We mould small plastic toys and pack them at hand benches. Our toy buyers want a pocket mini quadcopter drone, without a camera, for flying indoors.

1. Volume is 200,000 a year. It is a cheap product, and unit cost decides most arguments.
2. Ready to fly, it fits within 80 x 80 mm and 30 mm high.
3. It weighs no more than 16 g ready to fly, so that it does no harm when it hits someone.
4. It flies for 4 min 40 s on a charge, with everything fitted.
5. Total lift is at least twice its weight, for flips.
6. It recharges within 45 minutes from our 5 V USB lead, which ends in a keyed two-pin plug of 1.25 mm pitch. Charging must be refused when the cell is below freezing or above 45 °C.
7. It obeys our 2.4 GHz hand controller at 40 m in the open.
8. When it flies into a flat wall, the wall must meet the craft before it meets a propeller.
9. It survives a fall of 1 m onto a wooden floor.
10. A blocked propeller must not burn anything out: the motors stop within half a second. An on/off switch must also stop them.
11. A parent can change a propeller without tools and can tell which one goes where. Anything fitted to protect the propellers or to land on also comes off without tools.
12. Our presses take plain two-half tools, with no moving side cores.
13. Hand soldering is our slowest bench. Allow no more than 15 hand-soldered joints a craft.

# The design

**Thirteen grams in the air**

I aim for 13 g, which leaves room under the 16 g limit. Each rotor then carries 13 / 4 = 3.25 g in hover, and at least 6.5 g for flips. The other hard case is the fall: 0.013 kg x 9.81 x 1 m = 0.13 J, which is a mean of 64 N if the craft stops within 2 mm.

The footprint fixes the propellers. Four discs need a gap between them and something outside them to meet the wall, and with my clearances the width comes to twice the propeller's diameter plus 8 mm. The 80 mm limit would allow 36 mm propellers. I take 31 mm, on motors 33.3 mm apart, for a craft 70 mm square. The larger propeller would need about 14% less induced power for the same weight, so I hold it in reserve if flight time disappoints.

Geared motors would turn a propeller more gently, but four pinions, four gears and four shafts are twelve more pieces on a cheap toy. I drive directly with bought 6 x 12 mm coreless brushed motors. Such a motor idles at 70,000 rpm and stalls at 0.7 mN m, so at 45,000 rpm it gives 0.7 x (1 - 45/70) = 0.25 mN m. The propeller needs about 0.26 there for some 8 g of lift, so full throttle settles close to 45,000 rpm. Four rotors give 32 g. Two turn clockwise and two anticlockwise, so that their torques cancel.

Hover takes about 4.4 W for the motors and 0.2 W for the electronics. A 3.7 V, 100 mAh lithium polymer cell holds 0.37 Wh, or 4.8 minutes, so the target uses 97% of it. A 150 mAh cell of the same plan would be about 3.5 mm thicker and 1.5 g heavier, in a craft 28.5 mm high. It would need a deeper tub and a charge at 0.3 A, so I hold it in reserve too.

**The board is the frame**

The electronics need a board in any case. I could keep it small and mould a separate X-shaped frame. Nylon is about a seventh as stiff as glass-epoxy, so that frame would have to be nearly 2 mm thick to match a 1 mm board, and would weigh more. I make the board itself the X: 1.0 mm FR4, with a 6.2 mm ring round each motor. It has four layers, with parts on both sides and a ground plane under each.

The board can't take the fall alone. With 64 N on one motor, 10.4 mm outside its screw, the section through the screw hole is 6.0 mm wide net and sees 64 x 10.4 / (6.0 x 1² / 6) = about 670 MPa, well beyond glass-epoxy. So both shells have hollow arms, one above the board and one below, screwed at the root and clipped at the tip. The three together make a deep section.

The upper shell is ABS with walls of mostly 0.9 mm; it takes the screw threads. The lower one is nylon with 0.65 mm walls, because its clips and motor cages have to spring. The cell lies in its tub. A foam pad squeezed from 1.2 to 0.8 mm under the controller chip holds the cell down, and a PET sheet insulates it from the board's parts.

**Holding a motor that wants to climb out**

The board's ring clears the can by 0.1 mm all round and carries nothing. The can stands on three toes in the lower shell, whose legs steady it with ribs on a 5.9 mm circle. Three crush ribs in the upper shell's cap, on 5.8 mm, grip its top. At stall they have to resist 0.7 mN m / 3 mm = 0.23 N, and lift adds 0.08 N; their grip after the ABS has crept is to be tested. If a can slips, the cap's roof catches it after 0.2 mm.

The propeller is pressed on the 0.8 mm shaft. Its bore is 0.75 ± 0.03 mm over the last 1.2 mm, so it is always 0.02 to 0.08 mm tight. Each lot has to be gauged with pins, because this fit alone drives the propeller. I estimate 12 to 30 N to press it on, and 0.9 mN m of grip for the loosest one after the nylon has relaxed. One pip under the blade and under its arm means clockwise, two mean anticlockwise.

**Meeting the wall first**

Four separate hoops would each take a knock alone. I join them into one nylon clover whose rim stands 2 mm outside the discs. Eight struts crank up past the blade tips, about 1.1 mm clear. The rim is 1.5 mm high and level all round, centred on the blades at 22.6 mm. A craft flying at a wall leans toward it, and a rim that rose to 27 mm at the lobes would lead by more. But its underside there would be at 25.5 mm, and a shelf edge or a finger at blade height could pass beneath. At blade height the rim still leads by 2.85 x cos 30° = 2.5 mm in a lean of 30°, and it stops a finger from the side, though not from above or below. That hazard stays open: a blade at full speed is to be tested on a dummy finger, and if it cuts, the craft needs softer blades or a grille over and under them. The hubs, at 25 mm, are the highest point, so a fall upside down has to be tested.

Two nylon skids lift the tub 5 mm off the floor on rails 30.2 mm apart. Their pegs plug into the screw wells, so they need no sockets of their own.

**One cell, four hungry motors**

Full throttle takes 4 x 0.6 = 2.4 A, and the cell gives 2.5 A. Four stalled motors would ask for 5.6 A. Their common return therefore passes a 20 milliohm shunt, and the controller trims the pulse widths to hold 2.5 A. It stops all four motors if the current stays 0.25 A above what those widths account for during 0.2 s.

The slide switch is rated at 50 mA, so it can't carry the motors. It feeds the 3 V regulator, at 47 mA, only 6% below its limit. That draw is to be measured, and the lamps dimmed if it comes out higher. With it off, pull-downs shut the four MOSFETs. A MOSFET that failed shorted would keep its motor running, and a blocked motor would go on drawing 1.4 A. A fifth MOSFET therefore sits in the common return. The controller turns it on for flight and off when a rotor is blocked, and a pull-down shuts it with the slide switch, so it takes two failed MOSFETs to keep a motor running. At no more than 30 milliohms it drops 2.4 x 0.03 = 0.07 V at full throttle. That is 2% of the cell's voltage, and costs about 3% of the lift, or 1 g.

The charger fills the cell at 0.2 A and reads a thermistor on the cell. The antenna is a copper wire bridge under the canopy. It lies over the ground plane, which costs some reach.

**Straight-pull tools and the bench**

At 200,000 a year the shells, guard, skids and propellers are injection moulded. Steel-rule dies cut the sheet and the foam. The core opens the cap windows from below. The mould halves meet in the tub's four windows, whose outer jambs splay at 32° so that they release.

Switch, socket and chips are reflowed. Eight motor leads, three cell leads and two antenna ends are left to solder by hand. The motors go into their cages first, then the cell with its sheet and foam. The board is held above while the leads are threaded, then lowered, and the leads are soldered from above and trimmed. The upper shell clips on and four 1.2 x 5 screws go in from below. Then come guard, propellers and skids. Pressing a propeller on needs a nest under the motor's foot, or a finger at home. For repair, the skids come out to bare the screws.

**Against the brief**

- Volume and cost: tooled for 200,000 a year; not costed, so parts, tools and bench time have still to be added up.
- Size: met, 70 x 70 x 25 mm within 80 x 80 x 30 mm.
- Mass: 13 g is the aim, against a limit of 16 g; to be weighed.
- Flight time: to be tested; this is the thinnest margin, and the 150 mAh cell goes in if it fails.
- Lift: 31 / 13 = 2.4 times the weight at 3.7 V; to be tested on a nearly empty cell.
- Charging: 0.1 Ah / 0.2 A is 30 minutes, plus the tail of the charge; to be tested. The socket has the lead's 1.25 mm pitch, but its key must be compared with your plug. The charger works only from 0 to 45 °C.
- Reach of 40 m: to be tested.
- Flat wall: met at rest by 2.85 mm from blade tip to the rim's outside; the guard's flexing in a hard hit is to be tested.
- Fall of 1 m: the stress in the three joined arms must be worked out first; then to be tested, also upside down on the hubs.
- Blocked propeller: set to 0.2 s; to be tested. The switch stops the motors even when one MOSFET has failed shorted.
- No tools: skids pull off at 2 x 9 = 18 N each at most, and the pips tell the hands. Propellers pull off too, but the tightest, at some 30 N, is to be tested by hand. The guard comes off only after all four propellers, because its collars sit under the blades; the pull it then needs is not known yet and has to be measured.
- Two-half tools: met for every moulded piece.
- Hand soldering: met, 13 joints of the 15 allowed. Threading eleven leads is still the slowest step.

design.py (build123d, millimetres) builds the pieces and their assembly, and ends with product, the parts list, where each made piece names the folder of its shop programs. Its other words: bodies: what moves as one, the first standing still; joins: how the copies of a body hold; joints: a tree, each at 0 in the pose drawn; holds_by: the pair that keeps a setting, or hand, or load; stops: copies that meet at the end of a range; cables: drawn only; order: each copy with the way it comes from, and how far; show: about six seconds of the product at work; yearly: how many are made in a year; spec: the ratings, loads, sizes and flows of such a product; drives: what moves each axis; balances: it walks, flies, swims or balances; tolerances: datums, sizes and fits that matter, by piece.

FILE: design.py
"""Pocket nano quadcopter: a flight board that is also the frame, clamped between two shells, with guard and skids.
The nose points to -y; switch and charging socket are at the rear."""

import math
from functools import cache

from build123d import *


# Rotor square. Along an arm, u runs out from the centre and v across.
WIDTH = 70
PITCH = 33.3
REACH = PITCH / math.sqrt(2)
ARMS = {"front left": 315, "front right": 225, "rear right": 135, "rear left": 45}
FIRST_ARM = min(ARMS.values())
CLOCKWISE = ("front left", "rear right")  # the other pair has the other hand, so that the torques cancel
HAND = {name: -1 if name in CLOCKWISE else 1 for name in ARMS}

# Outline shared by the board and both shells
WAIST = 10.4
WAIST_R = 15.5
POD_R = 4.7
NECK_R = 1.2

# Flight board
BOARD_Z = 14.1
BOARD_T = 1.0
DECK_Z = BOARD_Z + BOARD_T
RING_D = 6.2  # slips over the 6 mm motor can, which the shells hold
SCREW_XY = 9.3
SCREW_U = SCREW_XY * math.sqrt(2)
SCREW_HOLE_D = 1.4
MOTOR_PAD_U, MOTOR_PAD_V, MOTOR_PAD_HOLE = 19.0, 0.8, 0.6
CELL_PAD_X, CELL_PAD_Y, CELL_PAD_HOLE = 5.7, 7.0, 1.0
NTC_PAD_XY = (8.2, 6.0)  # for the lead of the cell's thermistor
ANTENNA_SPAN, ANTENNA_Y, ANTENNA_HOLE = 14.6, -6, 0.7

# Upper shell
TOP_WALL = 0.9
TOP_DRAFT = 4
CANOPY_Z = 20.45
CROWN = [(0, 0), (4, 0.12), (7, 0.38), (9, 0.8), (11.5, 2.1)]  # distance from the middle, drop; the same along x and y
NOTCH_U, NOTCH_Z, NOTCH_LEAN = 9.25, 19.6, 26
TONGUE = [(8, 2.3), (12.5, 0.8)]  # u, half width
TONGUE_POCKET = [(8, 1.3), (10.8, 0.55)]  # keeps the wall even
TOP_KNEE_Z = 16.6
TOP_ARM = [(8, 3.45, 18.85, 0.4, 6.2), (11, 2.75, 18.7, 0.3, 4.55), (14, 2.15, 18.5, 0.2, 3.3), (17, 1.75, 18.3, 0.12, 2.75),
           (19, 1.8, 18.15, 0.1, 2.7), (21.5, 2.1, 17.9, 0.1, 2.9)]  # u, half width and height of the back, its camber, half width at the knee
PANEL = [(13.8, 0), (14.45, 1.35), (18.6, 1.2), (18.2, 0)]
PANEL_Z, PANEL_FALL = 18.35, 4.5  # floor at the inner end, degrees of fall
SIDE_WINDOW_W, SIDE_WINDOW_Y, SIDE_WINDOW_TIP, SIDE_WINDOW_Z = 3.0, 8.95, 8.5, 17.6
SHOULDER_Z = 17.3
CAP_R, CAP_Z, CAP_EDGE_R, CAP_HOLE_D = 3.75, 19.7, 0.5, 3.7
CAP_BORE_D = 6.3
CAP_GRIP_D, CAP_RIB_W, CAP_RIB_Z = 5.8, 0.25, 17.8  # three crush ribs hold the top of the 6 mm can
GATE_D, GATE_DEPTH = 1.4, 0.15  # the dimple in which the gate breaks off
CAP_WINDOW_W, CAP_VENT_W, CAP_WINDOW_Z = 1.3, 2.2, 18.6
LUG_R, LUG_W, LUG_H = 5.25, 4.6, 0.75
BOSS_D, BOSS_Z = 2.8, 18.1
PILOT_D, PILOT_DEPTH = 0.95, 3.1
SOCKET_GAP_W, SOCKET_GAP_H = 5.0, 2.1

# Lower shell
LOW_WALL = 0.65
LOW_DRAFT = 2
FOOT_Z = 5.0
TUB_HALF, TUB_LEAN, TUB_CORNER_R = 9.25, 3, 1.5
TUB_FLOOR = 0.6
FACET_W, FACET_LEAN = 6.0, 10  # the switch lies in the hollow of the rear one
TUB_WINDOW = [(0.9, 7.5), (1.65, 12.2)]  # half width, height
SHUT_OFF_X, SHUT_OFF_DRAFT = 9.65, 3  # the mould's halves meet in each window
REVEAL_W, REVEAL_SPLAY = 2.5, 32  # outside the shut-off the jambs are splayed, so that no slide is needed
LOW_KNEE_Z = 13.0
LOW_ARM = [(9, 3.4, 9.7, 0.3, 5.7), (12, 2.6, 10.4, 0.3, 4.2), (15, 2.1, 11.2, 0.25, 3.2), (18, 1.95, 11.8, 0.2, 2.85), (21.5, 2.1, 12.3, 0.15, 3.1)]
DISH_Z, DISH_EDGE_R = 12.0, 1.0
LEG_D, LEG_R, LEG_DRAFT, LEG_EDGE_R = 2.9, 2.95, 0.6, 0.5
CAGE_BORE_D, CAGE_DRAFT = 6.0, 3.2  # draft for the shut-off between the legs
CAGE_GRIP_D, CAGE_RIB_W, CAGE_RIB_Z = 5.9, 0.8, 9.2  # a rib on each leg springs against the 6 mm can
KEYHOLE_U, KEYHOLE_W = 18.1, 2.6  # way for the motor leads
POST_D = 3.8  # least wall round the driver's well
WELL_D, WELL_SEAT_L, SCREW_SEAT_Z = 2.6, 2.6, 12.7  # a PH000 driver needs 2.5
CLIP_R, CLIP_T, CLIP_W, CLIP_LEG_W = 4.85, 0.65, 7.3, 1.1
CLIP_ROOT_Z, CLIP_BAR_H, CLIP_GAP_ANGLE = 12.9, 1.0, 51
CLIP_PLAY = 0.2  # outlasts the scatter of both shells and the board
CLIP_BAR_Z = DECK_Z + LUG_H + CLIP_PLAY
VENT_W, VENT_L, VENT_XY = 1.6, 7, 5
LEVER_SLOT_W, LEVER_SLOT_Z = 3.6, 12.8

# Guard
LOBE_R = (WIDTH - PITCH) / 2
RIM_T, RIM_H, RIM_EDGE_R, CUSP_R = 0.8, 1.5, 0.25, 1.2
RIM_Z = 21.85  # underside; the rim is level with the blades all round
COLLAR_R, COLLAR_T, COLLAR_H, COLLAR_SPAN = 3.78, 0.7, 2.2, 270
BARB_W, BARB_H = 1.0, 0.5
STRUT_ANGLE = 30
STRUT = [((4.0, 19.1), (4.0, 17.5)), ((15.1, 19.1), (16.0, 17.5)), ((16.6, 22.0), (17.9, 21.2)), ((17.05, 23.3), (18.15, 22.4))]  # inner and outer edge: radius, height
STRUT_WIDTHS = (0.7, 1.4, 1.15)  # inner edge, middle, outer edge
GUARD_PARTING_Z = (STRUT[0][0][1] + STRUT[0][1][1]) / 2

# Skids
RAIL_X, RAIL_W, RAIL_H = 15.1, 1.3, 1.3
RAIL_FOOT_Y, RAIL_TOE_Y, RAIL_HEEL_Y = 11.2, -15.5, 12.4
CRANK, CRANK_FROM, CRANK_TO = 1.3, 4.5, 6.7
SKID_LEG_W, SKID_COLLAR_D, SKID_COLLAR_H = 1.5, 3.6, 1.2
SKID_SLOPE = [(SCREW_XY + 0.4, FOOT_Z - SKID_COLLAR_H + 0.05), (RAIL_X - 0.7, 0.05)]  # underside of a leg: x, height
PEG_D, PEG_TIP_D, PEG_L = WELL_D - 0.1, WELL_D - 0.6, 2 * WELL_D  # tapered, so that a pull on the rail rocks it out
PEG_LEAN = 0.2  # the tip stands inboard, where it bears on the well in a landing
PEG_GRIP_D, PEG_RIB_W, PEG_RIB_L = WELL_D + 0.16, 0.25, 0.8  # three thin crush ribs, which hold with 3 to 9 N a peg

# Propellers
PROP_D = 31
HUB_Z, HUB_TOP_Z = 19.3, 25.0
HUB_D, HUB_TIP_D, STEM_D, HEAD_Z = 3.0, 1.2, 2.7, 21.9
PROP_BORE_D, PROP_BORE_TOL, PROP_GRIP_L = 0.75, 0.03, 1.2  # press fit on the tip of the 0.8 mm motor shaft
PROP_GUIDE_D = 0.82
PROP_VENT_D = 0.5
BLADE_Z = 22.6
BLADE_T, BLADE_EDGE = 0.65, 0.3  # thick enough to fill in nylon
BLADE = [(1.0, 1.6, 26), (2.5, 2.3, 26), (4, 3.1, 24), (6, 3.9, 20), (8, 4.2, 17), (10, 4.2, 15), (12, 4.0, 13), (13.5, 3.4, 12),
         (14.6, 2.5, 11), (15.2, 1.5, 11), (PROP_D / 2, 0.6, 11)]  # radius, width in plan, blade angle

# Pips under each blade and under its arm tell the hand: one for clockwise, two for anticlockwise
PIP_D, PIP_H, PIP_PITCH = 0.7, 0.2, 1.2
BLADE_PIP_R, ARM_PIP_U, ARM_PIP_Z = 3.5, 16.5, 11.3

# Coreless motor 0612
MOTOR_D, MOTOR_L, MOTOR_Z = 6.0, 12.6, 6.0  # 12 mm of can and the end cap, with 0.2 free under the upper shell
CAN_T, END_CAP_H, END_CAP_PLUG = 0.3, 0.6, 0.7
SHAFT_D, SHAFT_OUT = 0.8, 4.6
SLEEVE_D, SLEEVE_Z = 2.0, 3.6
BUSH_D, BUSH_L = 1.6, 1.2
MAGNET_D, MAGNET_L = 4.2, 7.4
WINDING_D, WINDING_T, WINDING_Z, WINDING_L = 5.1, 0.3, 2.6, 9.0
COMMUTATOR_D = 1.4
MOTOR_LEAD_D = 0.45

# Cell, its sheet and tape
CELL_L, CELL_W, CELL_T = 16.5, 15, 7  # over the protection circuit; the tub leaves 0.4 at the ends, 1.1 at the sides, and 0.8 to swell under the board's parts
CELL_STEP_L, CELL_STEP_T = 2.7, 3.2  # the taped end that holds the protection circuit; it lies under the switch
CELL_Z = FOOT_Z + TUB_FLOOR
CELL_LEAD_D, CELL_TERMINAL_W, CELL_TERMINAL_H = 0.8, 1.6, 1.2
CELL_LEADS = {"black": (CELL_LEAD_D, 6.3, (-CELL_PAD_X, CELL_PAD_Y)), "red": (CELL_LEAD_D, 7.2, (CELL_PAD_X, CELL_PAD_Y)),
              "yellow": (MOTOR_LEAD_D, 7.9, NTC_PAD_XY)}  # diameter, y of its loop of slack, pad
LOOP_X, LOOP_R = 2.8, 1.1
SHEET_L, SHEET_T, SHEET_CORNER_R = CELL_L - CELL_STEP_L, 0.1, 1
TAPE_W, TAPE_T, TAPE_CORNER_R = 4.6, 1.2, 0.5  # foam, squeezed to 0.8 under the controller chip, keeps the cell on the tub's floor

# Parts on the board that meet other pieces
CHIP_W, CHIP_T, CHIP_XY = 5, 0.6, (1.95, -1.55)  # UFQFPN-32
SWITCH_L, SWITCH_W, SWITCH_H, SWITCH_Y = 6.7, 2.7, 1.4, 8.15  # MSK-12C02 slide switch
SWITCH_PEG_D, SWITCH_PEG_L, SWITCH_PEG_PITCH, SWITCH_PEG_HOLE = 0.75, 0.5, 3.0, 0.9
SWITCH_TERMINALS = (-2.25, 0.75, 2.25)  # x of off, common and on
LEVER_W, LEVER_T, LEVER_TIP_Y, LEVER_TRAVEL = 1.3, 0.8, 12.0, 1.6
SOCKET_W, SOCKET_L, SOCKET_H, SOCKET_Y = 4.6, 4.2, 1.9, 8.1  # two-pin socket of 1.25 mm pitch
SOCKET_PITCH, SOCKET_EAR_W, SOCKET_EAR_L = 1.25, 7.0, 2.4
ANTENNA_D, ANTENNA_RISE, ANTENNA_BEND_R = 0.5, 3.3, 2.5  # with the capacitance of its far pad, a quarter wave at 2.45 GHz
SCREW_D, SCREW_L, SCREW_PITCH, SCREW_HEAD_D, SCREW_HEAD_H = 1.2, 5, 0.4, 2.0, 0.6

UP = (Align.CENTER, Align.CENTER, Align.MIN)
OUT = (Align.MIN, Align.CENTER, Align.MIN)


def tan(degrees):
    return math.tan(math.radians(degrees))


def on_arm(angle, u, v=0.0):
    """x and y of a point given along and across the arm that points at angle."""
    c, s = math.cos(math.radians(angle)), math.sin(math.radians(angle))
    return u * c - v * s, u * s + v * c


def arms():
    return PolarLocations(0, 4, FIRST_ARM)


def pods():
    return PolarLocations(REACH, 4, FIRST_ARM)


def screws():
    return GridLocations(2 * SCREW_XY, 2 * SCREW_XY, 2, 2)


def switch_pegs():
    return GridLocations(SWITCH_PEG_PITCH, 0, 2, 1)


def pips(hand):
    """hand is 1 for anticlockwise, and -1 for clockwise."""
    return GridLocations(PIP_PITCH, 0, 2 if hand > 0 else 1, 1)


def pip(z, root):
    """A pip that hangs from a face at z, and reaches into it by root."""
    return turned([(0, z - PIP_H), (PIP_D / 2 - 0.1, z - PIP_H), (PIP_D / 2, z + root), (0, z + root)])


def mirrored(points):
    """The closed outline of which points are the half on +y."""
    return [(x, -y) for x, y in points if y] + points[::-1]


def turned(points):
    """The solid that a profile of (radius, height) sweeps about z."""
    with BuildPart() as solid:
        with BuildSketch(Plane.XZ):
            with BuildLine():
                Polyline(points, close=True)
            make_face()
        revolve()
    return solid.part


def slab(points, width):
    """A profile of (x, height), extruded to both sides along y."""
    with BuildPart() as solid:
        with BuildSketch(Plane.XZ):
            with BuildLine():
                Polyline(points, close=True)
            make_face()
        extrude(amount=width / 2, both=True)
    return solid.part


def prism(points, z, height, taper=0):
    """A plan outline, given anticlockwise, that rises from z."""
    with BuildPart() as solid:
        with BuildSketch(Plane.XY.offset(z)):
            with BuildLine():
                Polyline(points, close=True)
            make_face()
        extrude(amount=height, taper=taper)
    return solid.part


@cache
def outline(inset=0.0):
    """The X of the frame: four pods joined by concave sides."""
    with BuildSketch() as plan:
        Rectangle(PITCH, PITCH)
        with PolarLocations(WAIST + WAIST_R, 4):
            Circle(WAIST_R + inset, mode=Mode.SUBTRACT)
        with pods():
            Circle(POD_R - inset)
        fillet([v for v in plan.vertices() if math.hypot(v.X, v.Y) < REACH], NECK_R + inset)
    return plan.sketch


def outline_body(inset, z0, z1, draft):
    """The outline from z0 to z1, leaning in by its draft away from the board."""
    with BuildPart() as body:
        for z in (z0, z1):
            with BuildSketch(Plane.XY.offset(z)):
                add(outline(inset + (z - DECK_Z if z1 > z0 else BOARD_Z - z) * tan(draft)))
        loft(ruled=True)
    return body.part


def arm_body(rows, knee_z, wall):
    """An arm lofted along x: a cambered back between two flanks, which run on past the outline and the parting."""
    way = 1 if rows[0][2] > knee_z else -1
    with BuildPart() as arm:
        for u, back, z, camber, knee in rows:
            run = (knee - back) / abs(z - knee_z)
            edge_z, foot_z = z - way * wall, knee_z - way * 3
            edge = back + wall * run - wall * math.hypot(1, run)
            foot = edge + run * abs(edge_z - foot_z)
            with BuildSketch(Plane.YZ.offset(u)):
                with BuildLine():
                    ThreePointArc((-edge, edge_z), (0, edge_z + way * camber), (edge, edge_z))
                    Polyline((edge, edge_z), (foot, foot_z), (-foot, foot_z), (-edge, edge_z))
                make_face()
        loft()
    return arm.part


def canopy_body(wall):
    """The cushion of the canopy, notched at each arm, where a tongue of it runs on along the arm."""
    crown = [(-d, drop) for d, drop in reversed(CROWN[1:])] + CROWN
    base_z, edge = DECK_Z - 2, CROWN[-1][0]
    with BuildPart() as cushion:
        for x, sag in crown:
            with BuildSketch(Plane.YZ.offset(x)):
                with BuildLine():
                    top = Spline([(y, CANOPY_Z - wall - sag - drop) for y, drop in crown])
                    Polyline(top @ 1, (edge, base_z - 1), (-edge, base_z - 1), top @ 0)
                make_face()
        loft()
    with BuildPart() as canopy:
        half = NOTCH_U + (NOTCH_Z - base_z) * tan(NOTCH_LEAN) - wall / math.cos(math.radians(NOTCH_LEAN))
        with BuildSketch(Plane.XY.offset(base_z)):
            Rectangle(2 * half, 2 * half, rotation=FIRST_ARM)
        extrude(amount=CANOPY_Z - base_z + 1, taper=NOTCH_LEAN)
        with arms():
            add(prism(mirrored(TONGUE_POCKET), SHOULDER_Z, 2.5, taper=3) if wall else prism(mirrored(TONGUE), TOP_ARM[2][2], 3, taper=10))
        add(cushion.part, mode=Mode.INTERSECT)
    return canopy.part


def top_pod(wall):
    """Shoulder and motor cap; with a wall, the room under them."""
    base_z, far = DECK_Z - 2, POD_R + 1.5
    with BuildPart() as pod:
        with BuildSketch(Plane.XZ) as profile:
            with BuildLine():
                if wall:
                    bore, top = max(CAP_R - wall, CAP_BORE_D / 2), CAP_Z - wall
                    Polyline((0, base_z), (far, base_z), (far, SHOULDER_Z - wall), (bore + 0.3, SHOULDER_Z - wall),
                             (bore, SHOULDER_Z - wall + 0.3), (bore - 0.02, top), (0, top), close=True)
                else:
                    Polyline((0, base_z), (far, base_z), (far, TOP_KNEE_Z - 1.8), (POD_R - 0.35, SHOULDER_Z), (CAP_R, SHOULDER_Z),
                             (CAP_R - 0.05, CAP_Z), (0, CAP_Z), close=True)
            make_face()
            if not wall:
                fillet([v for v in profile.vertices() if v.X > 0 and v.Y > CAP_Z - 0.01], CAP_EDGE_R)
        revolve()
    return pod.part


@cache
def top_body(wall=0.0):
    """The upper shell as one solid; with a wall, the room inside it."""
    below = 1 if wall else 0
    with BuildPart() as body:
        add(canopy_body(wall))
        with arms():
            add(arm_body(TOP_ARM, TOP_KNEE_Z, wall * 1.1))
        with pods():
            add(top_pod(wall))
        add(outline_body(wall, DECK_Z - below, CANOPY_Z + 1, TOP_DRAFT), mode=Mode.INTERSECT)
    return body.part


@cache
def side_window():
    """The five-sided window in the front and in each side of the canopy, drawn on +x."""
    half = SIDE_WINDOW_W / 2
    plan = mirrored([(SIDE_WINDOW_TIP, 0), (SIDE_WINDOW_Y, half), (WAIST + 1, half)])
    with BuildPart() as window:
        for z, grow in ((SIDE_WINDOW_Z, -0.07), (CANOPY_Z + 1, 0.14)):
            with BuildSketch(Plane.XY.offset(z)):
                Polygon(*plan, align=None)
                offset(amount=grow, kind=Kind.INTERSECTION)
        loft(ruled=True)
    return window.part


def side_windows():
    return PolarLocations(0, 3, 180, 270)


@cache
def cap_windows():
    """Three windows at the foot of a motor cap, which the core opens from below; the guard's barbs catch in the outer two."""
    low_z = DECK_Z - 0.5
    with BuildPart() as windows:
        for angle, width in ((-90, CAP_WINDOW_W), (0, CAP_VENT_W), (90, CAP_WINDOW_W)):
            with BuildSketch(Plane.XY.offset(low_z)):
                Rectangle(CAP_R + 1, width, align=(Align.MIN, Align.CENTER), rotation=angle)
            extrude(amount=CAP_WINDOW_Z - low_z)
        add(turned([(0, low_z), (CAP_R + 0.2, low_z), (CAP_R + 0.02, CAP_WINDOW_Z), (0, CAP_WINDOW_Z)]), mode=Mode.INTERSECT)
    return windows.part


def pod_lug():
    """The lug that the lower shell's loop catches, with a lead-in underneath."""
    with BuildPart() as lug:
        add(turned([(POD_R - 0.4, DECK_Z), (POD_R + 0.1, DECK_Z), (LUG_R, DECK_Z + LUG_H - 0.3), (LUG_R, DECK_Z + LUG_H), (POD_R - 0.4, DECK_Z + LUG_H)]))
        Box(2 * POD_R, LUG_W, CAP_Z, align=OUT, mode=Mode.INTERSECT)
    return lug.part


def cap_rib():
    """A crush rib in the bore of a motor cap, with a lead-in underneath."""
    grip, bore, roof_z = CAP_GRIP_D / 2, CAP_BORE_D / 2 + 0.1, CAP_Z - TOP_WALL + 0.1
    return slab([(bore, CAP_RIB_Z - 0.8), (bore, roof_z), (grip, roof_z), (grip, CAP_RIB_Z)], CAP_RIB_W)


def arm_panel():
    """The sunk panel on the back of an arm."""
    floor = Plane((PANEL[0][0], 0, PANEL_Z), x_dir=(1, 0, -tan(PANEL_FALL)), z_dir=(tan(PANEL_FALL), 0, 1))
    with BuildPart() as panel:
        add(prism(mirrored(PANEL), DECK_Z, 5))
        split(bisect_by=floor)
    return panel.part


@cache
def make_upper_shell():
    with BuildPart() as shell:
        add(top_body())
        add(top_body(TOP_WALL), mode=Mode.SUBTRACT)
        with arms():
            add(arm_panel(), mode=Mode.SUBTRACT)
        with side_windows():
            add(side_window(), mode=Mode.SUBTRACT)
        with pods():
            add(pod_lug())
            add(cap_windows(), mode=Mode.SUBTRACT)
            with Locations((0, 0, SHOULDER_Z)):
                Cylinder(CAP_HOLE_D / 2, 5, align=UP, mode=Mode.SUBTRACT)
        with pods(), PolarLocations(0, 3, 60):
            add(cap_rib())
        with Locations((0, 0, CANOPY_Z - GATE_DEPTH)):
            Cone(GATE_D / 2 - 0.2, GATE_D / 2 + 0.2, 2 * GATE_DEPTH, align=UP, mode=Mode.SUBTRACT)
        # Screw bosses, which also bear on the board
        with screws(), Locations((0, 0, DECK_Z)):
            Cone(BOSS_D / 2, BOSS_D / 2 + 0.05, BOSS_Z - DECK_Z, align=UP)
            Cylinder(PILOT_D / 2, PILOT_DEPTH, align=UP, mode=Mode.SUBTRACT)
            Cone(SCREW_HOLE_D / 2, PILOT_D / 2, 0.2, align=UP, mode=Mode.SUBTRACT)
        # Opening for the charging plug
        with Locations((0, WAIST, DECK_Z)):
            Box(SOCKET_GAP_W, 4, SOCKET_GAP_H, align=UP, mode=Mode.SUBTRACT)
    return shell.part


def low_pod(wall):
    """The dish under a motor ring."""
    far, floor_z = POD_R + 0.1 - wall, DISH_Z + wall
    with BuildPart() as pod:
        with BuildSketch(Plane.XZ) as profile:
            Polygon((0, floor_z), (far, floor_z), (far + 1.2, BOARD_Z + 2), (0, BOARD_Z + 2), align=None)
            fillet([v for v in profile.vertices() if v.X > 0 and v.Y < BOARD_Z], DISH_EDGE_R - wall + 0.2)
        revolve()
    return pod.part


@cache
def low_body(wall=0.0):
    """Tub, arms and dishes as one solid; with a wall, the room inside."""
    above = 1 if wall else 0
    floor_z = FOOT_Z + min(wall, TUB_FLOOR)
    rise = BOARD_Z + 2 - floor_z
    with BuildPart() as body:
        half = TUB_HALF - wall + (floor_z - FOOT_Z) * tan(TUB_LEAN)
        for z, grow in ((floor_z, 0), (floor_z + rise, rise * tan(TUB_LEAN))):
            with BuildSketch(Plane.XY.offset(z)):
                RectangleRounded(2 * (half + grow), 2 * (half + grow), TUB_CORNER_R - wall + grow)
        loft(ruled=True)
        # A facet round each window, which leans out more than the wall
        half = TUB_HALF - 0.1 - wall + (floor_z - FOOT_Z) * tan(FACET_LEAN)
        for angle in (0, 90):
            for z, grow in ((floor_z, 0), (floor_z + rise, rise * tan(FACET_LEAN))):
                with BuildSketch(Plane.XY.offset(z)):
                    Rectangle(2 * (half + grow), FACET_W - 2 * wall + 2 * grow, rotation=angle)
            loft(ruled=True)
        with arms():
            add(arm_body(LOW_ARM, LOW_KNEE_Z, wall))
        with pods():
            add(low_pod(wall))
        add(outline_body(wall, BOARD_Z + above, FOOT_Z - 1, LOW_DRAFT), mode=Mode.INTERSECT)
    return body.part


def cage_leg():
    """One of the three legs round a motor, before the motor's bore is taken out."""
    height = DISH_Z + LOW_WALL / 2 - FOOT_Z
    with BuildPart() as leg:
        with Locations((0, 0, FOOT_Z)):
            Cone(LEG_D / 2 - height * tan(LEG_DRAFT), LEG_D / 2, height, align=UP)
        fillet(leg.edges().sort_by(Axis.Z)[0], LEG_EDGE_R)
    return leg.part


def cage_rib():
    """The rib by which a leg grips the can, with a lead-in on top."""
    grip, back = CAGE_GRIP_D / 2, CAGE_BORE_D / 2 + 0.4
    return slab([(grip, MOTOR_Z - 0.2), (back, MOTOR_Z - 0.2), (back, CAGE_RIB_Z + 1.2), (grip, CAGE_RIB_Z)], CAGE_RIB_W)


def clip_opening():
    """The room between a clip's legs, under its bar."""
    with BuildPart() as opening:
        for z, grow in ((DISH_Z, 0.22), (CLIP_BAR_Z, 0)):
            with BuildSketch(Plane.XY.offset(z)):
                Rectangle(2 * POD_R, CLIP_W - 2 * CLIP_LEG_W + 2 * grow, align=(Align.MIN, Align.CENTER))
        loft(ruled=True)
    return opening.part


def pod_clip():
    """The loop that rises past the board's edge and catches the upper shell's lug."""
    outer, top_z = CLIP_R + CLIP_T, CLIP_BAR_Z + CLIP_BAR_H
    with BuildPart() as clip:
        add(turned([(POD_R - 0.8, DISH_Z + 0.15), (outer - 0.4, DISH_Z + 0.15), (outer + 0.05, CLIP_ROOT_Z), (outer, top_z),
                    (CLIP_R + 0.3, top_z), (CLIP_R, top_z - 0.45), (CLIP_R - 0.04, CLIP_ROOT_Z), (POD_R - 0.8, CLIP_ROOT_Z)]))
        for z, grow in ((DISH_Z, 0), (top_z + 0.5, -0.06)):
            with BuildSketch(Plane.XY.offset(z)):
                Rectangle(2 * POD_R, CLIP_W + 2 * grow, align=(Align.MIN, Align.CENTER))
        loft(ruled=True, mode=Mode.INTERSECT)
        add(clip_opening(), mode=Mode.SUBTRACT)
    return clip.part


def clip_gap():
    """The rim is open behind the clip, for its flexing and for the lamp's light."""
    far = POD_R + 2
    with BuildPart() as gap:
        for z, grow in ((CLIP_ROOT_Z, 0), (CLIP_ROOT_Z + 3, 0.2)):
            with BuildSketch(Plane.XY.offset(z)):
                Polygon(*mirrored([(0, 0), (far, far * tan(CLIP_GAP_ANGLE))]), align=None)
                offset(amount=grow, kind=Kind.INTERSECTION)
        loft(ruled=True)
    return gap.part


def motor_bore():
    r, height = CAGE_BORE_D / 2, BOARD_Z + 1 - MOTOR_Z
    return turned([(0, MOTOR_Z), (r, MOTOR_Z), (r + height * tan(CAGE_DRAFT), MOTOR_Z + height), (0, MOTOR_Z + height)])


def screw_well():
    """A lead-in, a straight seat for the skid's peg, a drafted well and the hole for the screw's shank."""
    r = WELL_D / 2
    return turned([(0, FOOT_Z), (r + 0.15, FOOT_Z), (r, FOOT_Z + 0.3), (r, FOOT_Z + WELL_SEAT_L), (r - 0.045, SCREW_SEAT_Z),
                   (SCREW_HOLE_D / 2, SCREW_SEAT_Z), (SCREW_HOLE_D / 2, BOARD_Z), (0, BOARD_Z)])


def shut_off_x(z):
    return SHUT_OFF_X - (TUB_WINDOW[-1][1] - z) * tan(SHUT_OFF_DRAFT)


def window_reveal():
    """The outer part of the window on +x, which the cavity forms from below: splayed jambs and the lintel."""
    with BuildPart() as reveal:
        for z in (FOOT_Z, TUB_WINDOW[-1][1]):
            with BuildSketch(Plane.XY.offset(z)):
                Polygon(*mirrored([(shut_off_x(z), REVEAL_W / 2), (shut_off_x(z) + 2, REVEAL_W / 2 + 2 * tan(REVEAL_SPLAY))]), align=None)
        loft(ruled=True)
    return reveal.part


def tub_window():
    """The inner part of the window on +x, which the core forms from above: the sill and the sloping jambs."""
    with BuildPart() as window:
        for half, z in TUB_WINDOW:
            with BuildSketch(Plane.XY.offset(z)), Locations((shut_off_x(z), 0)):
                Rectangle(1.5, 2 * half, align=(Align.MAX, Align.CENTER))
        loft(ruled=True)
    return window.part


@cache
def make_lower_shell():
    post_h = BOARD_Z - FOOT_Z
    with BuildPart() as shell:
        add(low_body())
        add(low_body(LOW_WALL), mode=Mode.SUBTRACT)
        with PolarLocations(0, 4):
            add(tub_window(), mode=Mode.SUBTRACT)
            add(window_reveal(), mode=Mode.SUBTRACT)
        # Motor cages: three legs grip the can, and their toes stop it
        with pods(), PolarLocations(LEG_R, 3):
            add(cage_leg())
        with pods():
            add(motor_bore(), mode=Mode.SUBTRACT)
            add(clip_gap(), mode=Mode.SUBTRACT)
            add(pod_clip())
        with pods(), PolarLocations(0, 3):
            add(cage_rib())
        with arms(), Locations((KEYHOLE_U, 0, DISH_Z - 1)):
            Box(REACH - KEYHOLE_U, KEYHOLE_W, 2.5, align=OUT, mode=Mode.SUBTRACT)
        # Posts: wells for the screws, and sockets for the skids' pegs
        with screws(), Locations((0, 0, FOOT_Z)):
            Cone(POST_D / 2 - 0.05, POST_D / 2 + 0.05, post_h, align=UP)
        with screws():
            add(screw_well(), mode=Mode.SUBTRACT)
        for name, angle in ARMS.items():
            with Locations(Location((*on_arm(angle, ARM_PIP_U), 0), (0, 0, angle + 90))), pips(HAND[name]):
                add(pip(ARM_PIP_Z, 0.4))
        # Vents under the cell
        with BuildSketch(Plane.XY.offset(FOOT_Z)):
            with PolarLocations(VENT_XY, 4):
                SlotOverall(VENT_L, VENT_W, rotation=90)
        extrude(amount=TUB_FLOOR + 0.1, mode=Mode.SUBTRACT)
        with Locations((0, WAIST, LEVER_SLOT_Z)):
            Box(LEVER_SLOT_W, 3, 2, align=UP, mode=Mode.SUBTRACT)
    return shell.part


def clover(inset):
    """The guard's four lobes in plan."""
    with BuildSketch() as plan:
        Rectangle(PITCH, PITCH)
        with pods():
            Circle(LOBE_R - inset)
        fillet([v for v in plan.vertices() if min(abs(v.X), abs(v.Y)) < 0.01], CUSP_R + inset)
    return plan.sketch


def rim():
    """The level rim that joins the four lobes."""
    with BuildPart() as ring:
        with BuildSketch(Plane.XY.offset(RIM_Z)):
            add(clover(0))
            add(clover(RIM_T), mode=Mode.SUBTRACT)
        extrude(amount=RIM_H)
        fillet(ring.edges().group_by(Axis.Z)[-1], RIM_EDGE_R)
    return ring.part


def strut():
    """A cranked strut of six-sided section, from the collar to the rim."""
    with BuildPart() as solid:
        for (r0, z0), (r1, z1) in STRUT:
            depth = math.hypot(r1 - r0, z1 - z0)
            along = Vector(r1 - r0, 0, z1 - z0)
            with BuildSketch(Plane((r0, 0, z0), x_dir=along, z_dir=along.cross(Vector(0, 1, 0)))):
                Polygon(*mirrored([(k * depth / 2, w / 2) for k, w in enumerate(STRUT_WIDTHS)]), align=None)
        loft(ruled=True)
    return solid.part


def collar():
    """An open ring that springs over a motor cap, with two struts and two barbs, whose upper ramps let go under a pull."""
    with BuildPart() as ring:
        with BuildSketch(Plane.XZ.rotated((0, 0, -COLLAR_SPAN / 2))) as profile:
            with Locations((COLLAR_R, SHOULDER_Z)):
                Rectangle(COLLAR_T, COLLAR_H, align=Align.MIN)
            fillet(profile.vertices().group_by(Axis.Y)[-1], RIM_EDGE_R)
        revolve(revolution_arc=COLLAR_SPAN)
        with PolarLocations(0, 2, 90):
            add(slab([(COLLAR_R + 0.2, SHOULDER_Z + 0.05), (COLLAR_R + 0.2, CAP_WINDOW_Z), (COLLAR_R, CAP_WINDOW_Z), (COLLAR_R - BARB_H, GUARD_PARTING_Z),
                      (COLLAR_R - BARB_H, GUARD_PARTING_Z - 0.25), (COLLAR_R, SHOULDER_Z + 0.05)], BARB_W))
        with Locations(Rotation(0, 0, STRUT_ANGLE), Rotation(0, 0, -STRUT_ANGLE)):
            add(strut())
    return ring.part


@cache
def make_guard():
    with BuildPart() as guard:
        add(rim())
        with pods():
            add(collar())
    return guard.part


def skid_peg():
    """A peg with a chamfered tip. Its inboard side, on -x, has only the mould's draft; the taper is on the outboard side."""
    with BuildPart() as peg:
        for lean, height, diameter in ((0, 0, PEG_D), (PEG_LEAN, PEG_L - 0.3, PEG_TIP_D), (PEG_LEAN, PEG_L, PEG_TIP_D - 0.6)):
            with BuildSketch(Plane.XY.offset(FOOT_Z + height)), Locations((-lean, 0)):
                Circle(diameter / 2)
        loft(ruled=True)
    return peg.part


def peg_rib():
    """A crush rib at the root of a skid's peg, with a lead-in on top."""
    root, crest, top_z = PEG_TIP_D / 2, PEG_GRIP_D / 2, FOOT_Z + PEG_RIB_L
    with BuildPart() as rib:
        add(turned([(root, FOOT_Z), (crest, FOOT_Z), (crest, top_z), (root, top_z + 0.6)]))
        Box(PEG_D, PEG_RIB_W, BOARD_Z, align=OUT, mode=Mode.INTERSECT)
    return rib.part


def skid(side):
    """A cranked rail with a toe, and two legs whose ribbed pegs go into the screw wells. side is 1 on +x, and -1 on -x."""
    (x0, z0), (x1, z1) = SKID_SLOPE
    rail = [(RAIL_X, RAIL_TOE_Y), (RAIL_X, -CRANK_TO), (RAIL_X - CRANK, -CRANK_FROM), (RAIL_X - CRANK, CRANK_FROM), (RAIL_X, CRANK_TO), (RAIL_X, RAIL_HEEL_Y)]
    with BuildPart() as legs:
        add(slab([(SCREW_XY, z0), (x0, z0), (x1, z1), (RAIL_X + 0.3, z1), (RAIL_X + 0.3, RAIL_H - 0.1),
                  (SCREW_XY + SKID_COLLAR_D / 2 - 0.1, FOOT_Z - 0.1), (SCREW_XY, FOOT_Z - 0.1)], WIDTH))
        with BuildSketch():
            for way in (1, -1):
                ends = [(SCREW_XY, way * SCREW_XY), (RAIL_X + 0.5, way * RAIL_FOOT_Y)]
                Polygon(*[(x, y - SKID_LEG_W / 2) for x, y in ends], *[(x, y + SKID_LEG_W / 2) for x, y in reversed(ends)], align=None)
        extrude(amount=FOOT_Z, mode=Mode.INTERSECT)
    with BuildPart() as whole:
        add(prism([(x + RAIL_W / 2, y) for x, y in rail] + [(x - RAIL_W / 2, y) for x, y in reversed(rail)], 0, RAIL_H))
        fillet(whole.edges().group_by(Axis.Z)[-1], RIM_EDGE_R)
        add(legs.part)
        with Locations((SCREW_XY, SCREW_XY, 0), (SCREW_XY, -SCREW_XY, 0)):
            add(turned([(0, FOOT_Z - SKID_COLLAR_H), (SKID_COLLAR_D / 2, FOOT_Z - SKID_COLLAR_H), (SKID_COLLAR_D / 2 - 0.03, FOOT_Z), (0, FOOT_Z)]))
            add(skid_peg())
            with PolarLocations(0, 3):
                add(peg_rib())
        if side < 0:
            mirror(about=Plane.YZ, mode=Mode.REPLACE)
    return whole.part


@cache
def make_left_skid():
    return skid(1)


@cache
def make_right_skid():
    return skid(-1)


def blade(hand):
    """A twisted blade along +x. hand is 1 if it turns anticlockwise seen from above, and -1 if clockwise."""
    with BuildPart() as solid:
        for r, width, angle in BLADE:
            half, lift = width / 2, hand * width / 2 * tan(angle)
            thick = min(BLADE_T, BLADE_EDGE + width / 5)
            with BuildSketch(Plane.YZ.offset(r)):
                with BuildLine():
                    for side in (1, -1):
                        edge_z = BLADE_Z + side * BLADE_EDGE / 2
                        swell = (thick - BLADE_EDGE) * (0.8 if side > 0 else -0.2)
                        ThreePointArc((-half, edge_z - lift), (0, edge_z + swell), (half, edge_z + lift))
                        Line((side * half, BLADE_Z + side * lift - BLADE_EDGE / 2), (side * half, BLADE_Z + side * lift + BLADE_EDGE / 2))
                make_face()
        loft()
    return solid.part


def propeller(hand):
    dome_z = HUB_TOP_Z - math.sqrt(HUB_D ** 2 - HUB_TIP_D ** 2) / 2
    with BuildPart() as prop:
        with BuildSketch(Plane.XZ):
            with BuildLine():
                Polyline((HUB_TIP_D / 2, HUB_TOP_Z), (0, HUB_TOP_Z), (0, HUB_Z), (STEM_D / 2 - 0.04, HUB_Z), (STEM_D / 2, HEAD_Z - 0.2), (HUB_D / 2, HEAD_Z), (HUB_D / 2, dome_z))
                RadiusArc((HUB_D / 2, dome_z), (HUB_TIP_D / 2, HUB_TOP_Z), -HUB_D / 2)
            make_face()
        revolve()
        with PolarLocations(0, 2):
            add(blade(hand))
        with PolarLocations(BLADE_PIP_R, 2), pips(hand):
            add(pip(BLADE_Z - BLADE_EDGE / 2, 0.35))
        # The bore guides the shaft, grips its last part, and ends in a cone that stops on its tip, clear of the can
        guide, bore, vent, tip_z = PROP_GUIDE_D / 2, PROP_BORE_D / 2, PROP_VENT_D / 2, MOTOR_Z + MOTOR_L + SHAFT_OUT
        stop_z = tip_z - bore + vent
        add(turned([(0, HUB_Z), (guide + 0.15, HUB_Z), (guide, HUB_Z + 0.3), (guide, stop_z - PROP_GRIP_L - 0.1), (bore, stop_z - PROP_GRIP_L),
                    (bore, stop_z), (vent, tip_z), (vent, HUB_TOP_Z), (0, HUB_TOP_Z)]), mode=Mode.SUBTRACT)
    return prop.part


@cache
def make_propeller_cw():
    return propeller(-1)


@cache
def make_propeller_ccw():
    return propeller(1)


def motor_pad(angle, side):
    return on_arm(angle, MOTOR_PAD_U, side * MOTOR_PAD_V)


def make_flight_board():
    with BuildPart() as board:
        with BuildSketch():
            add(outline())
            with pods():
                Circle(RING_D / 2, mode=Mode.SUBTRACT)
            with screws():
                Circle(SCREW_HOLE_D / 2, mode=Mode.SUBTRACT)
            with Locations(*[motor_pad(angle, side) for angle in ARMS.values() for side in (1, -1)], NTC_PAD_XY):
                Circle(MOTOR_PAD_HOLE / 2, mode=Mode.SUBTRACT)
            with Locations((CELL_PAD_X, CELL_PAD_Y), (-CELL_PAD_X, CELL_PAD_Y)):
                Circle(CELL_PAD_HOLE / 2, mode=Mode.SUBTRACT)
            with Locations((0, ANTENNA_Y)), GridLocations(ANTENNA_SPAN, 0, 2, 1):
                Circle(ANTENNA_HOLE / 2, mode=Mode.SUBTRACT)
            with Locations((0, SWITCH_Y)), switch_pegs():
                Circle(SWITCH_PEG_HOLE / 2, mode=Mode.SUBTRACT)
        extrude(amount=BOARD_T)
    return board.part


def make_antenna():
    """A bridge along +x, close under the canopy. It is fed at the origin, and its far leg is soldered into a pad on no net."""
    level = BOARD_T + ANTENNA_RISE
    with BuildPart() as wire:
        with BuildLine() as path:
            FilletPolyline((0, 0, 0), (0, 0, level), (ANTENNA_SPAN, 0, level), (ANTENNA_SPAN, 0, 0), radius=ANTENNA_BEND_R)
        with BuildSketch():
            Circle(ANTENNA_D / 2)
        sweep(path=path.wire())
    return wire.part


def make_insulating_sheet():
    with BuildPart() as sheet:
        with BuildSketch():
            RectangleRounded(SHEET_L, CELL_W, SHEET_CORNER_R)
        extrude(amount=SHEET_T)
    return sheet.part


def make_battery_tape():
    with BuildPart() as tape:
        with BuildSketch():
            RectangleRounded(TAPE_W, TAPE_W, TAPE_CORNER_R)
        extrude(amount=TAPE_T)
    return tape.part


def make_motor_can():
    """The drawn steel can with its central sleeve and two sintered bushes."""
    outer, inner, top = MOTOR_D / 2, MOTOR_D / 2 - CAN_T, MOTOR_L
    bore = SHAFT_D / 2 + 0.02
    with BuildPart() as can:
        add(turned([(inner, END_CAP_H), (outer, END_CAP_H), (outer, top - 0.3), (outer - 0.3, top), (bore, top), (bore, top - BUSH_L),
                    (BUSH_D / 2, top - BUSH_L), (BUSH_D / 2, SLEEVE_Z + BUSH_L), (bore, SLEEVE_Z + BUSH_L), (bore, SLEEVE_Z),
                    (SLEEVE_D / 2, SLEEVE_Z), (SLEEVE_D / 2, top - CAN_T), (inner - 0.2, top - CAN_T), (inner, top - CAN_T - 0.2)]))
    return can.part


def make_motor_magnet():
    with BuildPart() as magnet:
        with Locations((0, 0, SLEEVE_Z)):
            Cylinder(MAGNET_D / 2, MAGNET_L, align=UP)
            Cylinder(SLEEVE_D / 2, MAGNET_L, align=UP, mode=Mode.SUBTRACT)
    return magnet.part


def make_motor_end_cap():
    """Closes the can, takes the shaft's end thrust and carries the two brushes."""
    plug_z = END_CAP_H + END_CAP_PLUG
    with BuildPart() as cap:
        add(turned([(0, 0), (MOTOR_D / 2 - 0.3, 0), (MOTOR_D / 2 - 0.05, 0.25), (MOTOR_D / 2 - 0.05, END_CAP_H), (MOTOR_D / 2 - CAN_T, END_CAP_H),
                    (MOTOR_D / 2 - CAN_T, plug_z), (COMMUTATOR_D, plug_z), (COMMUTATOR_D, END_CAP_H), (0, END_CAP_H)]))
        with PolarLocations(COMMUTATOR_D / 2 + 0.12, 2), Locations((0, 0, plug_z)):
            Box(0.2, 3.6, 0.6, align=UP)
    return cap.part


def make_motor_armature():
    """Shaft, commutator and the cup winding that turns between magnet and can."""
    outer, disc_z, tip_z = WINDING_D / 2, WINDING_Z + 0.6, MOTOR_L + SHAFT_OUT
    with BuildPart() as armature:
        add(turned([(0, END_CAP_H), (SHAFT_D / 2, END_CAP_H + 0.1), (SHAFT_D / 2, END_CAP_H + 0.4), (COMMUTATOR_D / 2, END_CAP_H + 0.4),
                    (COMMUTATOR_D / 2, WINDING_Z), (outer, WINDING_Z), (outer, WINDING_Z + WINDING_L), (outer - WINDING_T, WINDING_Z + WINDING_L),
                    (outer - WINDING_T, disc_z), (SHAFT_D / 2, disc_z), (SHAFT_D / 2, tip_z - 0.15), (SHAFT_D / 2 - 0.15, tip_z), (0, tip_z)]))
    return armature.part


def make_cell():
    with BuildPart() as cell:
        with Locations((-CELL_STEP_L / 2, 0, 0)):
            Box(CELL_L - CELL_STEP_L, CELL_W, CELL_T, align=UP)
        fillet(cell.edges(), 0.8)
        with BuildSketch(Plane.XY.offset(0.3)), Locations(((CELL_L - CELL_STEP_L) / 2 - 0.5, 0)):
            RectangleRounded(CELL_STEP_L + 1, CELL_W - 2, 0.8)
        extrude(amount=CELL_STEP_T - 0.3)
        with Locations(((CELL_L - CELL_STEP_L) / 2 + 0.2, 0, CELL_STEP_T)):
            Box(CELL_STEP_L - 0.6, CELL_TERMINAL_W, CELL_TERMINAL_H, align=UP)
    return cell.part


def make_controller_chip():
    with BuildPart() as chip:
        Box(CHIP_W, CHIP_W, CHIP_T, align=UP)
    return chip.part


def make_switch_body():
    with BuildPart() as body:
        Box(SWITCH_L, SWITCH_W, SWITCH_H, align=UP)
        with Locations((0, SWITCH_W / 2, SWITCH_H / 2)):
            Box(LEVER_W + LEVER_TRAVEL, SWITCH_W, LEVER_T + 0.06, mode=Mode.SUBTRACT)
        with Locations((0, 0, SWITCH_H / 2)):
            Box(2 * LEVER_W + LEVER_TRAVEL + 0.1, 1.06, LEVER_T + 0.06, mode=Mode.SUBTRACT)
        # Two pegs locate it in the board, and take the thumb's force
        with Locations((0, 0, SWITCH_H)), switch_pegs():
            Cylinder(SWITCH_PEG_D / 2, SWITCH_PEG_L, align=UP)
        with Locations(*[(x, -SWITCH_W / 2, SWITCH_H) for x in SWITCH_TERMINALS]):
            Box(0.4, 0.9, 0.15, align=(Align.CENTER, Align.MAX, Align.MAX))
    return body.part

def make_switch_lever():
    with BuildPart() as lever:
        Box(2 * LEVER_W, 1.0, LEVER_T)
        Box(LEVER_W, LEVER_TIP_Y - SWITCH_Y, LEVER_T, align=(Align.CENTER, Align.MIN, Align.CENTER))
    return lever.part


def make_charging_socket():
    """The mouth looks along +y; a rib on one side keys the plug."""
    with BuildPart() as socket:
        Box(SOCKET_W, SOCKET_L, SOCKET_H, align=UP)
        with Locations((0, -0.4, 0)):
            Box(SOCKET_EAR_W, SOCKET_EAR_L, SOCKET_H / 2, align=UP)
        with Locations((0, 1, SOCKET_H / 2)):
            Box(SOCKET_W - 1, SOCKET_L, SOCKET_H - 0.6, mode=Mode.SUBTRACT)
        with Locations((SOCKET_W / 2 - 0.7, 0, SOCKET_H - 0.5)):
            Box(0.4, SOCKET_L, 0.4)
        with GridLocations(SOCKET_PITCH, 0, 2, 1), Locations((0, -0.2, SOCKET_H / 2)):
            Box(0.3, SOCKET_L - 1.4, 0.3)
    return socket.part


def make_screw():
    """Thread-forming pan head with a cross recess; the shank points to -z."""
    with BuildPart() as screw:
        add(turned([(0, -SCREW_L), (0.25, -SCREW_L), (SCREW_D / 2, 0.6 - SCREW_L), (SCREW_D / 2, 0), (SCREW_HEAD_D / 2, 0),
                    (SCREW_HEAD_D / 2, SCREW_HEAD_H - 0.2), (SCREW_HEAD_D / 2 - 0.25, SCREW_HEAD_H), (0, SCREW_HEAD_H)]))
        with PolarLocations(0, 2, 0, 180):
            add(slab([(-0.65, SCREW_HEAD_H), (0, -0.1), (0.65, SCREW_HEAD_H)], 0.3), mode=Mode.SUBTRACT)
    return screw.part


def at_motor(name, z=0.0, turn=0):
    return Location((*on_arm(ARMS[name], REACH), z), (0, 0, ARMS[name] + turn))


if __name__ == "__main__":
    can, magnet, end_cap, armature = make_motor_can(), make_motor_magnet(), make_motor_end_cap(), make_motor_armature()
    screw = make_screw()
    assembly = Compound(children=[
        Location((0, 0, 0)) * make_lower_shell(),  # Lower shell-1
        Location((0, 0, 0)) * make_upper_shell(),  # Upper shell-1
        Location((0, 0, BOARD_Z)) * make_flight_board(),  # Flight board-1
        Location((0, 0, 0)) * make_guard(),  # Propeller guard-1
        Location((0, 0, 0)) * make_left_skid(),  # Left skid-1
        Location((0, 0, 0)) * make_right_skid(),  # Right skid-1
        *[at_motor(name, turn=90) * make_propeller_cw() for name in ARMS if name in CLOCKWISE],  # Propeller CW
        *[at_motor(name, turn=90) * make_propeller_ccw() for name in ARMS if name not in CLOCKWISE],  # Propeller CCW
        *[at_motor(name, MOTOR_Z) * can for name in ARMS if name in CLOCKWISE],  # Motor can CW
        *[at_motor(name, MOTOR_Z) * magnet for name in ARMS if name in CLOCKWISE],  # Motor magnet CW
        *[at_motor(name, MOTOR_Z) * end_cap for name in ARMS if name in CLOCKWISE],  # Motor end cap CW
        *[at_motor(name, MOTOR_Z) * armature for name in ARMS if name in CLOCKWISE],  # Motor armature CW
        *[at_motor(name, MOTOR_Z) * can for name in ARMS if name not in CLOCKWISE],  # Motor can CCW
        *[at_motor(name, MOTOR_Z) * magnet for name in ARMS if name not in CLOCKWISE],  # Motor magnet CCW
        *[at_motor(name, MOTOR_Z) * end_cap for name in ARMS if name not in CLOCKWISE],  # Motor end cap CCW
        *[at_motor(name, MOTOR_Z) * armature for name in ARMS if name not in CLOCKWISE],  # Motor armature CCW
        Location((0, 0, CELL_Z), (0, 0, 90)) * make_cell(),  # Battery-1
        Location((0, -CELL_STEP_L / 2, CELL_Z + CELL_T), (0, 0, 90)) * make_insulating_sheet(),  # Insulating sheet-1
        Location((*CHIP_XY, CELL_Z + CELL_T + SHEET_T)) * make_battery_tape(),  # Battery tape-1
        Location((*CHIP_XY, BOARD_Z - CHIP_T)) * make_controller_chip(),  # Controller chip-1
        Location((0, SWITCH_Y, BOARD_Z - SWITCH_H)) * make_switch_body(),  # Power switch-1
        Location((-LEVER_TRAVEL / 2, SWITCH_Y, BOARD_Z - SWITCH_H / 2)) * make_switch_lever(),  # Switch lever-1
        Location((0, SOCKET_Y, DECK_Z)) * make_charging_socket(),  # Charging socket-1
        Location((-ANTENNA_SPAN / 2, ANTENNA_Y, BOARD_Z)) * make_antenna(),  # Antenna-1
        *[Location((*on_arm(angle, SCREW_U), SCREW_SEAT_Z), (180, 0, 0)) * screw for angle in ARMS.values()],  # Screw
    ])

MOTORS = {sense: f"coreless brushed DC motor 6 x 12 {sense}, 3.7 V 2.2 W, 70000 rpm idle, shaft 0.8, plus on the {plus} lead"
          for sense, plus in (("CW", "red"), ("CCW", "white"))}
SWITCH = "slide switch MSK-12C02 SPDT 12 V 50 mA, 2.5 mm lever"
WHITE = "#f3f3f1 plastic"
BOARD_COLOUR = "#94825a"
FRAME = "frame"
ORDINAL = {name: k for k, name in enumerate(ARMS, 1)}
ROTOR = {"front left": "CW-1", "rear right": "CW-2", "front right": "CCW-1", "rear left": "CCW-2"}
SENSE = {name: "CW" if name in CLOCKWISE else "CCW" for name in ARMS}
# One motor is four pieces: the bronze bushes count with the can, the brushes with the end cap, the steel shaft with the armature
MOTOR_PARTS = {"Motor can": {"material": "steel", "finish": "nickel", "grams": 0.55},
               "Motor magnet": {"material": "NdFeB", "finish": "blackened steel", "grams": 0.45},
               "Motor end cap": {"material": "PA6", "finish": "white plastic", "grams": 0.05},
               "Motor armature": {"material": "copper", "finish": "copper", "grams": 0.25}}


def each(piece):
    return [f"{piece}-{k}" for k in ORDINAL.values()]


def motor_lead(name, side):
    """From the end cap, close along the arm's side of the can, and through the keyhole into the board."""
    angle, start_z, v = ARMS[name], MOTOR_Z + END_CAP_H / 2, side * MOTOR_PAD_V
    start, beside = [on_arm(angle, REACH - math.sqrt(r ** 2 - v ** 2), v) for r in (MOTOR_D / 2 - 0.05, MOTOR_D / 2 + MOTOR_LEAD_D - 0.1)]
    colours, up = ("red", "blue") if name in CLOCKWISE else ("white", "black"), [0, 0, 1]
    return {"d": MOTOR_LEAD_D, "finish": f"{colours[side < 0]} plastic",
            "through": [[FRAME, [*start, start_z], [*on_arm(angle, -tan(30)), 1]], [FRAME, [*beside, start_z + 1.5], up],
                        [FRAME, [*beside, DISH_Z - 1], up], [FRAME, [*motor_pad(angle, side), BOARD_Z], up]]}


def cell_lead(colour, d, loop_y, pad):
    """From the protection circuit, away from its pad, and back in a loop of slack over the cell's taped end."""
    (x, y), start_z = pad, CELL_Z + CELL_STEP_T + CELL_TERMINAL_H / 2
    side, back_z, up = math.copysign(1, x), start_z + 2 * LOOP_R, [0, 0, 1]
    return {"d": d, "finish": f"{colour} plastic",
            "through": [[FRAME, [-side * CELL_TERMINAL_W / 2, loop_y, start_z], [-side, 0, 0]], [FRAME, [-side * LOOP_X, loop_y, start_z], [-side, 0, 0]],
                        [FRAME, [-side * (LOOP_X + LOOP_R), loop_y, start_z + LOOP_R], up], [FRAME, [-side * LOOP_X, loop_y, back_z], [side, 0, 0]],
                        [FRAME, [x - side * 2 * LOOP_R, loop_y, back_z], [side, 0, 0]], [FRAME, [x, y, BOARD_Z], up]]}


def spin(turns):
    return {f"{name} rotor": 360 * turns * HAND[name] for name in ARMS}


product = {
    "name": "Pocket nano quadcopter drone (toy)",
    "yearly": 200000,
    "pieces": {
        "Lower shell": {"folder": "lower_shell", "material": "PA6", "finish": WHITE},
        "Upper shell": {"folder": "upper_shell", "material": "ABS", "finish": WHITE},
        "Flight board": {"folder": "flight_board", "material": "FR4", "finish": f"{BOARD_COLOUR} plastic"},
        "Propeller guard": {"folder": "guard", "material": "PA6", "finish": WHITE},
        "Left skid": {"folder": "left_skid", "material": "PA6", "finish": WHITE},
        "Right skid": {"folder": "right_skid", "material": "PA6", "finish": WHITE},
        "Propeller CW": {"folder": "propeller_cw", "material": "PA6", "finish": WHITE},
        "Propeller CCW": {"folder": "propeller_ccw", "material": "PA6", "finish": WHITE},
        # Sheet and tape are self-adhesive on their underside; their adhesive has no thickness of its own
        "Insulating sheet": {"folder": "insulating_sheet", "material": "PET", "finish": "#d9a13b plastic"},
        "Battery tape": {"folder": "battery_tape", "material": "foam", "finish": "black foam"},
        "Antenna": {"folder": "antenna", "material": "copper", "finish": "copper"},
        **{f"{part} {sense}": {"bought": motor, **words} for sense, motor in MOTORS.items() for part, words in MOTOR_PARTS.items()},
        "Battery": {"bought": "lithium polymer pouch cell 701515, 3.7 V 0.1 Ah 25C, with protection circuit and 10k thermistor, 7 x 15 x 16.5 over all",
                    "finish": "aluminium", "grams": 2.9},
        "Controller chip": {"bought": "microcontroller STM32F031K6U6, UFQFPN-32", "finish": "black plastic", "grams": 0.04},
        "Power switch": {"bought": SWITCH, "finish": "nickel", "grams": 0.06},
        "Switch lever": {"bought": SWITCH, "finish": "#6b6257 plastic", "grams": 0.01},
        "Charging socket": {"bought": "keyed two-pin socket, 1.25 mm pitch, low profile, SMD, 1 A", "finish": "#ece6d2 plastic", "grams": 0.05},
        "Screw": {"bought": "thread-forming pan head screw 1.2 x 5, cross recess PH000", "material": "steel", "finish": "nickel", "grams": 0.04,
                  "threads": [{"male": True, "d": SCREW_D, "pitch": -SCREW_PITCH, "from": [0, 0, 0], "to": [0, 0, -SCREW_L]}]},
    },
    "bodies": {FRAME: ["Lower shell-1"], **{f"{name} propeller": [f"Motor armature {rotor}", f"Propeller {rotor}"] for name, rotor in ROTOR.items()},
               "lever": ["Switch lever-1"]},
    "joins": [
        *[[f"Motor can {rotor}", shell, "press"] for rotor in ROTOR.values() for shell in ("Lower shell-1", "Upper shell-1")],
        *[[f"Propeller {rotor}", f"Motor armature {rotor}", "press"] for rotor in ROTOR.values()],
        *[[part, "Flight board-1", "solder"] for part in ("Controller chip-1", "Power switch-1", "Charging socket-1", "Antenna-1")],
        ["Insulating sheet-1", "Battery-1", "glue"], ["Battery tape-1", "Insulating sheet-1", "glue"],
        ["Upper shell-1", "Lower shell-1", "snap"], ["Propeller guard-1", "Upper shell-1", "snap"],
        ["Left skid-1", "Lower shell-1", "press"], ["Right skid-1", "Lower shell-1", "press"],
    ],
    # The bore alone drives and holds a propeller, so each lot is gauged with pins
    "tolerances": {f"Propeller {sense}": {"features": [{"at": [0, 0, MOTOR_Z + MOTOR_L + SHAFT_OUT - PROP_GRIP_L / 2], "d": PROP_BORE_D,
                                                        "size": [-PROP_BORE_TOL, PROP_BORE_TOL]}]} for sense in MOTORS},
    "joints": [
        *[{"name": f"{name} rotor", "type": "hinge", "on": FRAME, "moves": f"{name} propeller", "at": [*on_arm(angle, REACH), MOTOR_Z + MOTOR_L],
           "axis": [0, 0, 1]} for name, angle in ARMS.items()],
        {"name": "power", "type": "slide", "on": FRAME, "moves": "lever", "at": [0, SWITCH_Y, BOARD_Z - SWITCH_H / 2], "axis": [1, 0, 0],
         "range": [0, LEVER_TRAVEL], "holds_by": ["Power switch-1", "Switch lever-1"]},
    ],
    "stops": [{"joint": "power", "at": end, "between": ["Switch lever-1", "Power switch-1"]} for end in (0, LEVER_TRAVEL)],
    # Direct drives: 0.26 mN m at 45,000 rpm under the propeller, for about 8 g of lift each; 0.7 mN m at stall. It hovers near 30,000 rpm.
    "drives": [{"joint": f"{name} rotor", "by": [f"Motor can {rotor}", f"Motor armature {rotor}"], "rated": 0.00026, "peak": 0.0007, "speed": 270000, "brake": False}
               for name, rotor in ROTOR.items()],
    "balances": True,
    # Rails. VBAT: the cell, 3.7 V, 2.5 A, through its protection circuit and two 0.8 mm leads to BT1.
    # VCHG: 5 V from the USB lead or the hand controller at socket J1. Charger U5 fills the cell at 0.2 A in half an hour, while the cell's
    # thermistor (yellow lead, J2) reads 0 to 45 C; lamp D9 burns until it is full. With the cable in, the controller does not start the motors.
    # +3V0: regulator U4 behind the slide switch SW1, 47 mA, for controller U1, motion sensor U2, radio U3, amplifier U6 and the lamps D5 to D8.
    # Motors M1 to M4: 0.3 A in hover, 0.6 A at full throttle and 1.4 A at stall, from VBAT to the low-side MOSFETs Q1 to Q4 (5 A), each by its
    # own two leads. Their common return passes MOSFET Q5 (5 A, at most 30 milliohm with 2.5 V on its gate) and shunt R22 (20 milliohm);
    # amplifier U6 makes 0.4 V an ampere of the shunt, 2.24 V with all four stalled.
    # The controller reads this each millisecond: it trims the pulse widths to hold the sum at 2.5 A, and stops all four if the sum stays
    # 0.25 A over what they account for during 0.2 s, as with a blocked rotor. It then shuts Q5 too.
    # The sensor is read over I2C and the radio over SPI, on the board. There are no brakes or encoders.
    # Stop: SW1 takes the controller's supply away, and the gate pull-downs shut all five MOSFETs, so that one failed shorted can't keep its motor running.
    # The leads come long. They are threaded by hand while the board is held over the shell, drawn up as it is lowered, soldered from above
    # and trimmed, the cell's red one last. The cables end at the board's underside
    "cables": [*[motor_lead(name, side) for name in ARMS for side in (1, -1)], *[cell_lead(colour, *lead) for colour, lead in CELL_LEADS.items()]],
    "order": [
        {"put": ["Lower shell-1"]},
        *[{"put": [f"{part} {rotor}" for part in MOTOR_PARTS], "from": [0, 0, 1], "travel": 20} for rotor in ROTOR.values()],
        *[{"put": [copy], "from": [0, 0, 1], "travel": 15} for copy in ("Battery-1", "Insulating sheet-1", "Battery tape-1")],
        {"group": "electronics", "steps": [
            {"put": ["Flight board-1"]},
            {"put": ["Controller chip-1"], "from": [0, 0, -1], "travel": 10},
            {"put": ["Power switch-1", "Switch lever-1"], "from": [0, 0, -1], "travel": 10},
            {"put": ["Charging socket-1"], "from": [0, 0, 1], "travel": 10},
            {"put": ["Antenna-1"], "from": [0, 0, 1], "travel": 10},
        ]},
        {"put": ["@electronics"], "from": [0, 0, 1], "travel": 20},
        {"put": ["Upper shell-1"], "from": [0, 0, 1], "travel": 15},
        {"put": each("Screw"), "from": [0, 0, -1], "travel": 20},
        {"put": ["Propeller guard-1"], "from": [0, 0, 1], "travel": 15},
        {"put": [f"Propeller {rotor}" for rotor in ROTOR.values()], "from": [0, 0, 1], "travel": 15},
        {"put": ["Left skid-1", "Right skid-1"], "from": [0, 0, -1], "travel": 10},
    ],
    "show": [{"move": {"power": LEVER_TRAVEL}, "seconds": 0.6}, {"light": True, "seconds": 0.4}, {"move": spin(2), "seconds": 1.5},
             {"move": spin(12), "seconds": 3.5, "steady": True}],
    "spec": {"size": [WIDTH, WIDTH, 25], "grams": 13, "volts": 3.7, "watts": 4.4, "run_hours": 0.078, "use": "toy"},
}
